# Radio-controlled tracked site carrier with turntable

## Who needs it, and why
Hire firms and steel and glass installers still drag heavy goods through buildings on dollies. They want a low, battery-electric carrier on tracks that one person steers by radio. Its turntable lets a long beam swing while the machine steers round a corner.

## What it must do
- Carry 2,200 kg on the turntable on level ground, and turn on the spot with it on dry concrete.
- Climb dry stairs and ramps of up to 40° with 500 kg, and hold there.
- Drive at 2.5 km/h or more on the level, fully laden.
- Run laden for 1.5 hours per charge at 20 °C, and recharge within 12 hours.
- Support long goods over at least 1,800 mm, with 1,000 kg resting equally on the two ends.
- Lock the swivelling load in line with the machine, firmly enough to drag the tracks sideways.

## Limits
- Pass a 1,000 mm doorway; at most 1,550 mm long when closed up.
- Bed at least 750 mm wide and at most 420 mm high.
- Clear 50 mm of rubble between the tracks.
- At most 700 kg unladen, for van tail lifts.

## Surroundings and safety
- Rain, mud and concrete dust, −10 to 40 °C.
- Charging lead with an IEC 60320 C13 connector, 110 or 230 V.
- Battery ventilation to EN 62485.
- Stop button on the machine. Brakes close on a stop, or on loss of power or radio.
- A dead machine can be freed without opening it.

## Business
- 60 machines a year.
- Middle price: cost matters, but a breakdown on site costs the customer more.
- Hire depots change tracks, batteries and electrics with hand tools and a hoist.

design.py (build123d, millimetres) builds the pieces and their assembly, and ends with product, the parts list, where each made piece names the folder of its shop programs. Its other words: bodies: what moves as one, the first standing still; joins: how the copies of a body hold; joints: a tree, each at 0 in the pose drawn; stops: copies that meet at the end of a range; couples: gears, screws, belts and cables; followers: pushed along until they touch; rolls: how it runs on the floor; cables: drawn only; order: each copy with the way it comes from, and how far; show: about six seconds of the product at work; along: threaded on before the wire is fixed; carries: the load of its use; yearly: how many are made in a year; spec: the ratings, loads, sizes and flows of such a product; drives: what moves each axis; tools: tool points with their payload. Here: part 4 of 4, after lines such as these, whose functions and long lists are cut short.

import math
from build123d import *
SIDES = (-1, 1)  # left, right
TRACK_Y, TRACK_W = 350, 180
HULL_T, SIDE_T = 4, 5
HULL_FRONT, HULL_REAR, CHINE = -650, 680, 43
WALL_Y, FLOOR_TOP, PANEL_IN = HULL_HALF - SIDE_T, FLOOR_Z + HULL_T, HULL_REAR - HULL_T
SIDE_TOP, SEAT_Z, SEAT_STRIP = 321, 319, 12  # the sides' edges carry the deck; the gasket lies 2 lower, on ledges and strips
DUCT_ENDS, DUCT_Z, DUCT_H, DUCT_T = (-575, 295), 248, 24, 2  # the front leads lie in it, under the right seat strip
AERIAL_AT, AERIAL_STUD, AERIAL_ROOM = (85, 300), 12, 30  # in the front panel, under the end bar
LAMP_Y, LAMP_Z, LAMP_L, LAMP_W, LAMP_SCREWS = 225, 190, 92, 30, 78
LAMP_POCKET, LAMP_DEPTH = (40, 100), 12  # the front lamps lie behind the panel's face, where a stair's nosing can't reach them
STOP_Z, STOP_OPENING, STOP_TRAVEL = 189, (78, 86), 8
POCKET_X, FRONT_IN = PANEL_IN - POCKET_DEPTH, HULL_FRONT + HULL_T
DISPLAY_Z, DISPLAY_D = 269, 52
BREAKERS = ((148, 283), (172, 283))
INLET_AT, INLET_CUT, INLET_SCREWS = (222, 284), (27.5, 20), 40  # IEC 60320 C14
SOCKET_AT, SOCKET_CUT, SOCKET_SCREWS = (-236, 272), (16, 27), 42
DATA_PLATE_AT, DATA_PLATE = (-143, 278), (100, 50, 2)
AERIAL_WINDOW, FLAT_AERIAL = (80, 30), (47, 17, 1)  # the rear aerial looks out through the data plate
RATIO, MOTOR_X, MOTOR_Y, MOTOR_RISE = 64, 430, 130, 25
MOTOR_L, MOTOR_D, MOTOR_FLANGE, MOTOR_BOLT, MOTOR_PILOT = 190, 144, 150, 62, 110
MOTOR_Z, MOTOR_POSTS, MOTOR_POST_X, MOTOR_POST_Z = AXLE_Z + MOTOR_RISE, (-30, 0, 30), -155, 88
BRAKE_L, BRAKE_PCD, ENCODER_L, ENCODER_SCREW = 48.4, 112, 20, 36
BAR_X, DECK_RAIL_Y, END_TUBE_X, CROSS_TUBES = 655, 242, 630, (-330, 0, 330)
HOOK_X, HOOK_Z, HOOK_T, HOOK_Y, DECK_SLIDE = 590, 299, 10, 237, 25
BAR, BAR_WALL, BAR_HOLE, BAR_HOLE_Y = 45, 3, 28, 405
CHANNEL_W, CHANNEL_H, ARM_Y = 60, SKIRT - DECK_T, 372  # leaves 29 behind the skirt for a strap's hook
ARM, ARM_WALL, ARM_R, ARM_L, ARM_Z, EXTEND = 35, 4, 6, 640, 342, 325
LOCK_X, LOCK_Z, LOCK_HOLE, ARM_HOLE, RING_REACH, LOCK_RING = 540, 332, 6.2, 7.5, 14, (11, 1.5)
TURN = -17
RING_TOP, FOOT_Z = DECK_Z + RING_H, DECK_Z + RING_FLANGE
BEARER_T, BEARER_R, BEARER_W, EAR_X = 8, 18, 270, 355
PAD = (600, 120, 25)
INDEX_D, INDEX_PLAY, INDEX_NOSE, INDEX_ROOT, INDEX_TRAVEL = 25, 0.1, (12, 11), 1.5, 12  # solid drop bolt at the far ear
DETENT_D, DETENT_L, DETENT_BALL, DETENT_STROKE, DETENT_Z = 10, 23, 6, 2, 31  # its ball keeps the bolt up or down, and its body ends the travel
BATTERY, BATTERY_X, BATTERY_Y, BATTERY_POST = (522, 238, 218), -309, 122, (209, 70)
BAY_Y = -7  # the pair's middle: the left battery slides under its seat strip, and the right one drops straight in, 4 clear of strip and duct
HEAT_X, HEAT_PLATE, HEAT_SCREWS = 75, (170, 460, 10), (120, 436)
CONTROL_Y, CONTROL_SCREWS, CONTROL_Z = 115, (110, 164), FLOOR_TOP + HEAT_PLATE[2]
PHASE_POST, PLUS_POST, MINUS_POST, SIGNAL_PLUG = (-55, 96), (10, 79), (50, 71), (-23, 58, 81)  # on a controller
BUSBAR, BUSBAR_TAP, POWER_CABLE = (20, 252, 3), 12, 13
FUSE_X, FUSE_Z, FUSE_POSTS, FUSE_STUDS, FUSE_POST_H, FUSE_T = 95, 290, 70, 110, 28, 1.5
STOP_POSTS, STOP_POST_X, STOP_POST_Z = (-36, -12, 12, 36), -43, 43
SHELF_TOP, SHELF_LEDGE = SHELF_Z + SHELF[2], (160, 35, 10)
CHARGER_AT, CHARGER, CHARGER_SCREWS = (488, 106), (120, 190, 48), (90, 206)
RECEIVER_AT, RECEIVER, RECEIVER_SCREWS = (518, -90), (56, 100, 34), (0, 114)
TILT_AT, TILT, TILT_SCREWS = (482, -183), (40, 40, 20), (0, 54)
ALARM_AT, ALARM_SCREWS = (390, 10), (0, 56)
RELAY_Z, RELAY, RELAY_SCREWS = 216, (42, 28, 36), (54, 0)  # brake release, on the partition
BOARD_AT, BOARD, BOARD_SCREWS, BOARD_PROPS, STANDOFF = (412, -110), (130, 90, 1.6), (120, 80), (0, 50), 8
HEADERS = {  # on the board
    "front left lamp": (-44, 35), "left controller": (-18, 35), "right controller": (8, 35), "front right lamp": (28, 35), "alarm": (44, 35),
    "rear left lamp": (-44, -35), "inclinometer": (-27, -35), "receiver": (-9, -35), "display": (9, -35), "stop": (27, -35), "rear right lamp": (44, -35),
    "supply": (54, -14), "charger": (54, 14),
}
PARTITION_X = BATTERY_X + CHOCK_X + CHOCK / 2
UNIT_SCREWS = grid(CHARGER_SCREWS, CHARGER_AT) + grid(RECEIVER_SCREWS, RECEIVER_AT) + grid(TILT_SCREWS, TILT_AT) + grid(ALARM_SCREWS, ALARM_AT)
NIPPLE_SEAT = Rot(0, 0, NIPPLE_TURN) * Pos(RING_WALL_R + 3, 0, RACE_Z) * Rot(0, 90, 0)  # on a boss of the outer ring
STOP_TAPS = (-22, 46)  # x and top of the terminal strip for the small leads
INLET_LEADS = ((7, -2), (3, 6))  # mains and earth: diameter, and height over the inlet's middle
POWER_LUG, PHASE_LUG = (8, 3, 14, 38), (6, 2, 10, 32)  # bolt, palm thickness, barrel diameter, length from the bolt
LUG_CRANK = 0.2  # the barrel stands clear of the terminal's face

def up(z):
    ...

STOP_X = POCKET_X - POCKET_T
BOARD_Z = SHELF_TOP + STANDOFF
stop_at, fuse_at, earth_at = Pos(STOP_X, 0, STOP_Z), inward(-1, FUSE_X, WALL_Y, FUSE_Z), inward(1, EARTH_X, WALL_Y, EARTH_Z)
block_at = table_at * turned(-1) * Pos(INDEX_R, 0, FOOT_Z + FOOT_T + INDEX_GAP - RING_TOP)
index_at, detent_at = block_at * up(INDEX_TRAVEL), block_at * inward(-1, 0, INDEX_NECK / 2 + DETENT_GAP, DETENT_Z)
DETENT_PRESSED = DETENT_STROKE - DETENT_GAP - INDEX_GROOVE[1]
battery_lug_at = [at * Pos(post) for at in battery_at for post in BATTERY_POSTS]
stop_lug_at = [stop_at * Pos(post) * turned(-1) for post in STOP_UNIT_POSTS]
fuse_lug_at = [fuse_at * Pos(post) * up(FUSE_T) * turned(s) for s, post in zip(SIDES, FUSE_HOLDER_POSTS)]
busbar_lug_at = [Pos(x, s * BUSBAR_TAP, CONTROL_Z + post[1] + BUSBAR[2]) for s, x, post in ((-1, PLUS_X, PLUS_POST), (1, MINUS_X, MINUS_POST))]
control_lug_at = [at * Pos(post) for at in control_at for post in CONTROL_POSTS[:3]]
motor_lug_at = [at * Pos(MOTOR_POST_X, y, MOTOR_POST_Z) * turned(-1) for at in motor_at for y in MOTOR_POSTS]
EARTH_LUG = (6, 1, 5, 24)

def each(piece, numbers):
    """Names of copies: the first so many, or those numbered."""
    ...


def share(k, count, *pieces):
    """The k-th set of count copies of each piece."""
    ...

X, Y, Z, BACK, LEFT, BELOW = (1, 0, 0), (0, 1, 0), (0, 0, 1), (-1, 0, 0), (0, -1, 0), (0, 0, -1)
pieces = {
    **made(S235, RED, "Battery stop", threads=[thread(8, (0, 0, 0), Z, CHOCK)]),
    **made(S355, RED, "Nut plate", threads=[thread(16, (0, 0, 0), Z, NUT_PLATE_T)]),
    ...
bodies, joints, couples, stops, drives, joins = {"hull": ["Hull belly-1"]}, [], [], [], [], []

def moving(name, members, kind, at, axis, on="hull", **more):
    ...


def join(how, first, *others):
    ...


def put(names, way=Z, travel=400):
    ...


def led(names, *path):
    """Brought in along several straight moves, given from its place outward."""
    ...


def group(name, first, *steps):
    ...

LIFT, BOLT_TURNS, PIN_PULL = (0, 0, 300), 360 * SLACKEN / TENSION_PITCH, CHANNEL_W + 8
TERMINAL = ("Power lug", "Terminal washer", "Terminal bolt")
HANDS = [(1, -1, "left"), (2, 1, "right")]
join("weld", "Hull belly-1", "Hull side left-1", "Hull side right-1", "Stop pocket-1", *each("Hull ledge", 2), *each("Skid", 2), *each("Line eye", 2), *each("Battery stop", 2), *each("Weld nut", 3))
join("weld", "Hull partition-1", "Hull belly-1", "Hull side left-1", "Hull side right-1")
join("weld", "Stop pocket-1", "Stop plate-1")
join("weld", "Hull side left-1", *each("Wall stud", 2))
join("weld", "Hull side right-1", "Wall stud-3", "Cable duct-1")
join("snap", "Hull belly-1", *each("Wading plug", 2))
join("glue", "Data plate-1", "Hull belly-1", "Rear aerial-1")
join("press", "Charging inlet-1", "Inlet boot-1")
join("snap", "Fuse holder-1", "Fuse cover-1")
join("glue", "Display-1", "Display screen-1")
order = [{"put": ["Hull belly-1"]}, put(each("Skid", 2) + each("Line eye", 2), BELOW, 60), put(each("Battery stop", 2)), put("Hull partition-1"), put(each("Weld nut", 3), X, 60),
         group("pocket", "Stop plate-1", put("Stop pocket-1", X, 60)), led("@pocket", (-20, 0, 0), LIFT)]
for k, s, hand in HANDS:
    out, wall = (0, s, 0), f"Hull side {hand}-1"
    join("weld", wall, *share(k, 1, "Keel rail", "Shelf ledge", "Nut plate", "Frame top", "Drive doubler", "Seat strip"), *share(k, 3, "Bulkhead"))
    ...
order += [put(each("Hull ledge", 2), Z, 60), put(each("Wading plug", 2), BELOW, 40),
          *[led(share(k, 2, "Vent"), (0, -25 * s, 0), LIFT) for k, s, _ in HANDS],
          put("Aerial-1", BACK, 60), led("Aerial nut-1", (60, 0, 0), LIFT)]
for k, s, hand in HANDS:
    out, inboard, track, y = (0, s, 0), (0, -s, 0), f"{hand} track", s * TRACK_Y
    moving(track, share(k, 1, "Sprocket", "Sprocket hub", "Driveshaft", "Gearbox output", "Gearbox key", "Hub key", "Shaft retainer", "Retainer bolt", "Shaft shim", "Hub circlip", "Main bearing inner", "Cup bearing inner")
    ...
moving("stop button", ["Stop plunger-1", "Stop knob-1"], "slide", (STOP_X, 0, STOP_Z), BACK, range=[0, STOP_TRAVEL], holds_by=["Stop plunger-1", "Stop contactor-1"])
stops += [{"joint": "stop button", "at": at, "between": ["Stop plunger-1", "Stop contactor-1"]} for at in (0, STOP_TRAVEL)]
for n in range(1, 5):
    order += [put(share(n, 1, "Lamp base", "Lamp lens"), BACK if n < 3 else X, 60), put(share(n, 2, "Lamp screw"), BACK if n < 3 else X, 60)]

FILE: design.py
order += [
    led(["Stop contactor-1", "Stop plunger-1"], (-35, 0, 0), (0, 0, 20), (-25, 0, 0), LIFT), put(each("Contactor screw", 2), X, 80), put("Stop knob-1", X, 60),
    put(["Display-1", "Display screen-1"], X, 80), led("Display nut-1", (-60, 0, 0), LIFT),
    led(["Control breaker-1", "Socket breaker-1"], (-65, 0, 0), LIFT), put(each("Breaker nut", 2), X, 40),
    group("data plate", "Data plate-1", put("Rear aerial-1", BACK, 20)), put(["Charging inlet-1", "Auxiliary socket-1", "@data plate"], X, 60),
    put(each("Socket screw", 4), X, 40), led("Inlet boot-1", (-55, 0, 0), (0, -20, 0), LIFT),
    group("controllers", "Heat plate-1", put(each("Controller", 2), Z, 120), put(each("Controller screw", 8), Z, 120)), put("@controllers"),
    led("Release relay-1", (10, 0, 0), LIFT), led(each("Relay screw", 2), (50, 0, 0), LIFT),
    put(each("Floor seal", 4), BELOW, 40), put(each("Floor screw", 4), BELOW, 40),
    led("Fuse holder-1", (0, 40, 0), LIFT), led(each("Stud washer", 2), (0, 60, 0), LIFT), led(each("Stud nut", 2), (0, 60, 0), LIFT),
    led("Earth lug-1", (0, -30, 0), LIFT), led("Small terminal washer-17", (0, -30, 0), LIFT), led("Stud nut-3", (0, -30, 0), LIFT),
    *[group(f"busbar {n}", f"Busbar-{n}", *[put(f"{name}-{10 + n}", Z, 40) for name in TERMINAL], put(f"Busbar nut-{n}", BELOW, 30)) for n in (1, 2)],
    put("@busbar 2"), put("@busbar 1"), put(each("Phase lug", 12)), put(each("Small terminal washer", 16)), put(each("Small terminal bolt", 16)),
    *[put(each(name, range(5, 9))) for name in TERMINAL],
    led("Main fuse-1", (0, 20, 0), LIFT), *[led(each(name, (9, 10)), (0, 40, 0), LIFT) for name in TERMINAL], led("Fuse cover-1", (0, 50, 0), LIFT),
    group("shelf", "Shelf-1", put(["Charger-1", "Receiver-1", "Inclinometer-1", "Alarm-1", *each("Standoff", 6)], Z, 80), put(each("Unit screw", len(UNIT_SCREWS)), Z, 80),
          put("Interface board-1", Z, 80), put(each("Board screw", 6), Z, 80), put("Cable comb-1", BELOW, 30), put(each("Comb screw", 2), Z, 80)),
    put("@shelf", Z, 150), put(each("Shelf screw", 4), Z, 150),
    put(each("Clamp rod", 2)), led("Battery-1", (0, 0, 3), (0, -2 * BAY_Y, 0), LIFT), put("Battery-2"), put("Battery clamp-1", Z, 60), put(each("Clamp washer", 2), Z, 60), put(each("Clamp nut", 2), Z, 60),
    *[put(each(name, 4), Z, 60) for name in TERMINAL], put(each("Terminal boot", 4), Z, 60),  # the link cable is connected last
    put(each("Side gasket", 2), Z, 30), put("End gasket-1", Z, 30), put("End gasket-2", Z, 30)]
for n in range(1, 5):
    join("snap", f"Power lug-{n}", f"Terminal boot-{n}")

# The deck is stitch-welded to its tubes. It is lowered on to the sides and slid back, until its hooks lie under the rear ledge and its apron can be bolted.
join("weld", "Deck plate-1", *each("Guide tube", 2), *each("Deck end tube", 2), *each("Deck rail", 2), *each("Deck cross tube", 3))
join("weld", "Deck end tube-1", "Deck apron-1")
join("rests", "Turntable base-1", "Deck plate-1")  # the load goes through this face; the foot plates bolt it down
join("crimp", "Deck plate-1", *each("Rivet nut", 4))  # set with a rivet-nut tool
for k, end, name in ((1, -1, "front"), (2, 1, "rear")):
    join("glue", f"Hull ledge-{k}", f"End gasket-{k}")
    join("glue", f"Seat strip-{k}", f"Side gasket-{k}")
    join("weld", f"Deck end tube-{k}", *each("Guide tube", 2), *each("Deck rail", 2))
    join("weld", f"Guide tube-{k}", *share(k, 2, "Guide saddle"))
    join("weld", f"Deck rail-{k}", *each("Deck cross tube", 3))
    join("weld", f"Deck hook-{k}", "Deck end tube-2", f"Deck rail-{k}")
    join("weld", f"End bar-{k}", *share(k, 2, "Extension arm"))
    moving(f"{name} extension", [f"End bar-{k}", *share(k, 2, "Extension arm", "Arm stop"), *share(k, 8, "Arm glide")], "slide", (end * BAR_X, 0, ARM_Z), (end, 0, 0), range=[0, EXTEND],
           after={f"{name} {hand} pin": PIN_PULL for _, _, hand in HANDS}, holds_by=[f"Lock pin-{2 * k}", f"Extension arm-{2 * k}"])
    stops += [{"joint": f"{name} extension", "at": 0, "between": [f"End bar-{k}", "Guide tube-1"]},
              {"joint": f"{name} extension", "at": EXTEND, "between": share(2 * k, 1, "Arm stop", "Arm stop screw")}]
    steps = [put(share(k, 2, "Extension arm"), (-end, 0, 0), 40), *[put(f"Arm stop-{2 * k - 2 + j}", (0, s, 0), 20) for j, s, _ in HANDS]]
    for j, s, hand in HANDS:
        n = 2 * k - 2 + j
        pin, ring = share(n, 1, "Lock pin", "Lock ring")
        moving(f"{name} {hand} pin", [pin, ring], "slide", (end * LOCK_X, s * ARM_Y, LOCK_Z), (0, s, 0), range=[0, PIN_PULL], comes_out=True)
        stops.append({"joint": f"{name} {hand} pin", "at": 0, "between": [pin, f"Guide tube-{j}"]})
        join("weld", f"Extension arm-{n}", f"Arm stop-{n}")
        join("snap", f"Extension arm-{n}", *share(n, 4, "Arm glide"))
        steps += [put(share(2 * n - 2 + i, 2, "Arm glide"), (0, end * way, 0), 20) for i, way, _ in HANDS]
    order.append(group(f"{name} extension", f"End bar-{k}", *steps))
order += [
    group("deck", "Deck plate-1", put(each("Guide tube", 2), BELOW, 60), put(each("Guide saddle", 4), BELOW, 30), put(each("Deck end tube", 2), BELOW, 60), put(each("Deck rail", 2), BELOW, 60),
          put(each("Deck cross tube", 3), BELOW, 60), put("Deck apron-1", BACK, 30), put(each("Deck hook", 2), BELOW, 40), put(each("Rivet nut", 4), Z, 40)),
    led("@deck", (-DECK_SLIDE, 0, 0), LIFT),
    put(each("Apron washer", 3), BACK, 60), put(each("Apron bolt", 3), BACK, 60),
    put("@front extension", BACK, ARM_L + 60), put("@rear extension", X, ARM_L + 60), put(each("Arm stop screw", 4), Z, 30),  # set once
    *[put(share(n, 1, "Lock pin", "Lock ring"), LEFT if n % 2 else Y, 110) for n in range(1, 5)]]

# The ball race is a trailer's, whose working load allows for braking and bumps. Its 130 balls of 14 dent at about 110 kN; 2,200 kg that lie 100 off centre, under full braking, count as 50.
# It swings freely while the machine steers under a long load; for travel and on slopes the drop bolt locks it. A beam that swings on loads the lock until the tracks skid:
# 3,640 N m, 9.3 kN at the bolt. At the drives' peak, 5,500 N m, the bolt's nose sees 290 MPa of bending, the bracket 95 of torsion and the foot plate's hole 195 of pressure.
moving("turntable", ["Turntable ring-1", "Bearer-1", "Bearer pad-1", "Lock bracket-1", "Lock block-1", "Detent body-1", *each("Bearer rib", 2), *each("Bearer bolt", 6), *each("Bearer nut", 6)],
       "hinge", (0, 0, RING_TOP), Z, holds_by=["Index pin-1", "Foot plate-1"])
IN_LINE = 90 - TURN
moving("turntable lock", ["Index pin-1", "Index knob-1"], "slide", index_at.position, BELOW, on="turntable", range=[0, INDEX_TRAVEL], after={"turntable": IN_LINE}, holds_by=["Detent ball-1", "Index pin-1"])
stops += [{"joint": "turntable lock", "at": at, "between": ["Index pin-1", "Detent body-1"]} for at in (0, INDEX_TRAVEL)]
moving("lock detent", ["Detent ball-1"], "slide", detent_at.position, -Plane(detent_at).z_dir, on="turntable", range=[-DETENT_PRESSED, DETENT_STROKE - DETENT_PRESSED])
followers = [{"joint": "lock detent", "between": ["Detent ball-1", "Index pin-1"], "toward": -1}]
join("weld", "Bearer-1", "Lock bracket-1", *each("Bearer rib", 2))
join("weld", "Lock bracket-1", "Lock block-1")  # on its top and flanks
join("glue", "Bearer-1", "Bearer pad-1")
along_bearer, across_bearer = (Vector(way).rotate(Axis.Z, TURN) for way in (X, Y))
order += [
    group("bearer", "Bearer-1", put(each("Bearer rib", 2), BELOW, 30), put("Lock bracket-1", -along_bearer, 30), put("Lock block-1", -along_bearer, 30), put("Bearer pad-1", Z, 120)),
    group("turntable", ["Turntable base-1", "Turntable ring-1"], put("Grease nipple-1", Plane(NIPPLE_SEAT).z_dir, 60), put("Foot plate-1", LEFT, 150), put("Foot plate-2", Y, 150),
          put(share(1, 3, "Ring nut"), LEFT, 150), put(share(2, 3, "Ring nut"), Y, 150), put(each("Ring screw", 6), BELOW, 50),
          put("@bearer", Z, 100), led("Bearer nut-2", along_bearer * -20, across_bearer * 105, along_bearer * -150), put(each("Bearer nut", (1, 3)), -along_bearer, 100),
          put(share(2, 3, "Bearer nut"), along_bearer, 100), put(each("Bearer bolt", 6), Z, 130)),
    put(each("Foot spacer", 4), Z, 30), put("@turntable", Z, 60), put(each("Foot washer", 4), Z, 100), put(each("Foot bolt", 4), Z, 100),
    put("Index pin-1", Z, 120), put(["Detent body-1", "Detent ball-1"], across_bearer, 40), put("Index knob-1", Z, 40)]


def cable(d, colour, *corners):
    """Straight runs between the corners, bent at four diameters' radius."""
    corners = [Vector(corner) for corner in corners]
    ways = [(b - a).normalized() for a, b in zip(corners, corners[1:])]
    through = [(corners[0], ways[0])]
    for corner, before, after in zip(corners[1:], ways, ways[1:]):
        reach = 4 * d * math.tan(math.radians(before.get_angle(after)) / 2)
        through += [(corner - before * reach, before), (corner + after * reach, after)]
    through.append((corners[-1], ways[-1]))
    return {"d": d, "finish": f"{colour} rubber", "through": [["hull", [round(v, 2) for v in at], [round(v, 4) for v in way]] for at, way in through]}


def lug_run(place, lug, length):
    """The mouth of a lug's barrel, and a point so far straight out from it."""
    return [(place * Pos(lug[3] + reach, 0, lug[2] / 2 + LUG_CRANK)).position for reach in (0, length)]


def between_lugs(d, colour, lug, first, out, second, back, *via):
    return cable(d, colour, *lug_run(first, lug, out), *via, *lug_run(second, lug, back)[::-1])


def to_board(d, header, height, *corners, pin=0):
    """Ends by dropping from a height on to its header."""
    u, v = HEADERS[header]
    x, y = BOARD_AT[0] - v - pin, BOARD_AT[1] + u
    return cable(d, "grey", *corners, (x, y, height), (x, y, BOARD_Z + BOARD[2]))


def tap(k, height):
    """A terminal of the strip on the contactor, and a point above it."""
    return [(STOP_X + STOP_TAPS[0], 13 * k, z) for z in (STOP_Z + STOP_TAPS[1], height)]


def behind(x, y, z, turn_x):
    return [(x, y, z), (turn_x, y, z)]


def through_duct(layer, start, end, height):
    """Along the duct from x = start, as its first, second or third lead from below; at x = end it climbs out, inboard."""
    z = DUCT_Z + DUCT_T + 2.2 + 4.2 * layer
    return [(start, DUCT_Y, z), (end, DUCT_Y, z), (end, DUCT_Y - 44, height)]


def from_relay(y, z, turn_x):
    return behind(PARTITION_X + HULL_T + RELAY[2], y, RELAY_Z + z, turn_x)


DUCT_Y = WALL_Y - (SEAT_STRIP - DUCT_T) / 2
BREAKER_BACK, SOCKET_BACK = PANEL_IN - 34, HULL_REAR - 24
CHARGER_BACK, CHARGER_FRONT = (CHARGER_AT[0] + s * CHARGER[0] / 2 for s in (1, -1))

# Supply rails
#   Traction, 24 V 177 A rated at 80% efficiency: two 12 V 200 Ah batteries, 250 A fuse, stop contactor, busbars, both controllers; 50 mm2.
#     Each controller is set to draw 120 A at most from the batteries, so fuse and contactor see 240 A; peak torque is there up to 1,100 rpm, and a laden turn's up to 1,600.
#   Control, 24 V 3 A: battery side of the contactor, 10 A breaker, 1.25 mm2 to the interface board and its 3 A resettable fuse; from there only to the stop button's auxiliary contact.
#   Run line, 24 V: behind that contact; feeds the display and the charger's inhibit contact. With the button pressed nothing draws current.
#   Ready line, 24 V: behind the inhibit contact; feeds the receiver and its two stop relays, which are closed only while the handset is heard and its stop is not pressed.
#   Key line, 24 V 1.8 A: behind those relays; feeds flasher, lamps, controllers' logic, inclinometer, alarm and contactor coil.
#   Brake release, 24 V 2.6 A, from outside: a fused recovery lead with a hold-to-run button, on the auxiliary socket's pilot pins; 1 mm2 to the release relay's coil and make contacts.
#   Auxiliary, 24 V 15 A: load side of the contactor, 15 A breaker, panel socket; 2.5 mm2.
#   Mains, 110-230 V 5 A: inlet, fused charger, earth stud on the hull; the deck is bonded through its bolts, whose seats are masked. The charger feeds the battery side of the contactor with 20 A.
# Each motor: three 25 mm2 phases from its controller (275 A peak). Each brake: its controller's brake output, 1.25 A from the traction rail, two cores through the release relay's break contacts.
# The relay changes both poles of both brakes over to the recovery lead, so that a dead machine can be winched with its load on; when the button is let go they close.
# Each encoder and motor temperature sensor: its controller's inputs, six cores. Left controller is master and drives the contactor's coil and the alarm.
# Controllers, receiver, display and inclinometer share CAN through the board, which also flashes the four lamps while the machine can drive.
# The receiver has a coaxial lead to an aerial at each end of the steel hull. The small leads are tied into looms; ties and plugs are not drawn
# The stop button opens the plus line and the key line. The handset's stop and a lost link open the key line, and with it the contactor, whatever the controllers do.
# Either way the motors lose power and the brakes close. There is no fan.
cables = [
    between_lugs(POWER_CABLE, "black", POWER_LUG, battery_lug_at[1], 12, battery_lug_at[2], 12, *[(15, BAY_Y + s * (BATTERY_Y - BATTERY_POST[1]), 298) for s in SIDES]),
    between_lugs(POWER_CABLE, "red", POWER_LUG, battery_lug_at[0], 18, fuse_lug_at[0], 18),
    between_lugs(POWER_CABLE, "red", POWER_LUG, fuse_lug_at[1], 54, stop_lug_at[0], 235, (222, STOP_POSTS[0], FUSE_Z)),
    between_lugs(POWER_CABLE, "black", POWER_LUG, battery_lug_at[3], 12, stop_lug_at[3], 235, (-10, BAY_Y + BATTERY_Y + BATTERY_POST[1], 300), (130, STOP_POSTS[3], 298), (220, STOP_POSTS[3], FUSE_Z)),
    between_lugs(POWER_CABLE, "red", POWER_LUG, stop_lug_at[1], 300, busbar_lug_at[0], 50),
    between_lugs(POWER_CABLE, "black", POWER_LUG, stop_lug_at[2], 280, busbar_lug_at[1], 40),
    *[between_lugs(9, "orange", PHASE_LUG, a, 30, b, 65) for a, b in zip(control_lug_at, motor_lug_at)],
    cable(3, "red", *tap(2, 262), *behind(BREAKER_BACK, BREAKERS[0][0], 274, 605)[::-1]),
    to_board(3, "supply", 336, *behind(BREAKER_BACK, BREAKERS[0][0], 292, 572), (572, 120, 336), pin=2),
    to_board(3, "supply", 328, *tap(-1, 308), pin=-2),
    to_board(5, "stop", 322, *tap(-2, 308)),
    cable(3.5, "red", *tap(3, 254), *behind(BREAKER_BACK, BREAKERS[1][0], 274, 600)[::-1]),
    cable(3.5, "red", *behind(BREAKER_BACK, BREAKERS[1][0], 288, 578), *behind(SOCKET_BACK, SOCKET_AT[0], 277, 578)[::-1]),
    cable(3.5, "black", *tap(-3, 267), *behind(SOCKET_BACK, SOCKET_AT[0], 267, STOP_X + STOP_TAPS[0])[::-1]),
    cable(7, "black", *tap(1, 296), (575, 30, 296), (CHARGER_BACK, 30, 296)),
    cable(7, "black", *behind(SOCKET_BACK, INLET_AT[0], INLET_AT[1] + INLET_LEADS[0][1], 612), *behind(CHARGER_BACK, 185, 296, 585)[::-1]),
    cable(3, "green", *behind(SOCKET_BACK, INLET_AT[0], INLET_AT[1] + INLET_LEADS[1][1], 620), *lug_run(earth_at * up(1), EARTH_LUG, 18)[::-1]),
    cable(4, "black", *from_relay(0, 5, 155), (155, -DUCT_Y, 232), (290, -DUCT_Y, 232), (350, -DUCT_Y, SOCKET_AT[1]), (600, -DUCT_Y, SOCKET_AT[1]), *behind(SOCKET_BACK, *SOCKET_AT, 640)[::-1]),
    cable(3, "black", *behind(HULL_FRONT + 13, *AERIAL_AT, -618), *through_duct(2, -618, 318, 292), (318, -30, 292), (472, -30, 292),
          *behind(RECEIVER_AT[0] - RECEIVER[0] / 2, -60, 292, 472)[::-1]),
    cable(3, "black", *behind(HULL_REAR - FLAT_AERIAL[2], *DATA_PLATE_AT, 612), *behind(RECEIVER_AT[0] + RECEIVER[0] / 2, -110, 293, 592)[::-1]),
    to_board(4, "charger", 322, *behind(CHARGER_FRONT, 60, 296, 398), (398, 20, 322)),
    to_board(5, "display", 310, *behind(HULL_REAR - 42, 0, DISPLAY_Z, 590), (590, 0, 310)),
    to_board(5, "receiver", 324, *[(RECEIVER_AT[0] - 10, -119, z) for z in (SHELF_TOP + RECEIVER[2], 324)]),
    to_board(4, "inclinometer", 314, *[(*TILT_AT, z) for z in (SHELF_TOP + TILT[2], 314)]),
    to_board(4, "alarm", 312, *[(ALARM_AT[0], ALARM_AT[1] - 14, z) for z in (SHELF_TOP + 26, 312)]),
]
for k, s, hand in HANDS:
    plug_x, plug_y, plug_z = HEAT_X + SIGNAL_PLUG[0], s * CONTROL_Y + SIGNAL_PLUG[1], CONTROL_Z + SIGNAL_PLUG[2]
    tail = MOTOR_X - MOTOR_L - BRAKE_L
    drop, riser, top = -602 - 6 * s, 331 + 5 * s, 302 - 3 * s
    cables += [
        cable(4, "black", *from_relay(14 * s, 5, plug_x + 4), (plug_x + 4, plug_y + 9, RELAY_Z + 5), (plug_x + 4, plug_y + 9, plug_z)),
        cable(4, "black", *from_relay(14 * s, -5, 162), *behind(tail, s * MOTOR_Y + 40, RELAY_Z - 5, 162)[::-1]),
        cable(5, "black", *behind(tail - ENCODER_L, s * MOTOR_Y, MOTOR_Z, 150), (146, plug_y - 9, 200), (plug_x + 4, plug_y - 9, 200), (plug_x + 4, plug_y - 9, plug_z)),
        to_board(6, f"{hand} controller", 314, (plug_x - 4, plug_y, plug_z), (plug_x - 4, plug_y, 314)),
        to_board(4, f"front {hand} lamp", top, *behind(FRONT_IN + LAMP_DEPTH + 8, s * LAMP_Y, LAMP_Z, drop), *through_duct(2 - k, drop, riser, top),
                 (riser, BOARD_AT[1] + HEADERS[f"front {hand} lamp"][0], top)),
        to_board(4, f"rear {hand} lamp", 342, *behind(HULL_REAR - 8, s * LAMP_Y, LAMP_Z, 630), (592, s * 212, LAMP_Z), (592, s * 212, 342))]

PAD_TOP = RING_TOP + BEARER_T + PAD[2]
PINS = [joint["name"] for joint in joints if joint["name"].endswith("pin")]

product = {
    "name": "Tracked site carrier 2200 kg with turntable",
    "yearly": 60,
    "pieces": pieces,
    "bodies": bodies,
    "joins": joins,
    "joints": joints,
    "stops": stops,
    "couples": couples,
    "followers": followers,
    "drives": drives,
    "rolls": {"along": [-1, 0, 0], "wheels": [["left track", "Sprocket-1"], ["right track", "Sprocket-2"]]},
    "tools": [{"on": "Bearer pad-1", "at": [0, 0, PAD_TOP], "payload_kg": 2200}],
    # Right out, the end bars together carry 1,000 kg of a load that is centred over the tracks: 205 MPa in the arms, 305 in a bump of 1.5 g.
    # One bar alone (in loading, or under an end-heavy load) is rated 150 kg: the carrier rocks off the tracks' flat at 180 and goes over at 590; with 150 it stands 1.1 g of braking. In loading, a loose screw jack under each bar carries the rest.
    "carries": [{"on": ["Bearer pad-1"], "newtons": 21600}, {"on": each("End bar", 2), "newtons": 9800}, {"on": ["End bar-1"], "newtons": 1470}],
    "cables": cables,
    "order": order,
    "show": [
        {"light": True, "move": {"roll": 800}, "seconds": 2},
        {"move": {"roll": 1000, "turntable": IN_LINE}, "seconds": 1.2},
        {"move": {"turntable lock": INDEX_TRAVEL, **dict.fromkeys(PINS, PIN_PULL)}, "seconds": 0.3},
        {"move": {"front extension": EXTEND, "rear extension": EXTEND}, "seconds": 0.8},
        {"move": {"turntable lock": 0, **dict.fromkeys(PINS, 0)}, "seconds": 0.3},
        {"move": {"roll": 0, "turntable": 360}, "seconds": 2.2},
    ],
    "spec": {
        "size": [2 * (BAR_X + BAR), 2 * TRACK_Y + TRACK_W, None],
        "grams": 550000,
        "volts": 24,
        "watts": 3400,
        "loads": [{"on": "Lock block-1", "newtons": 9300, "way": list(across_bearer), "at": list(block_at.position)}],  # the turntable's lock, when the tracks skid
    },
}
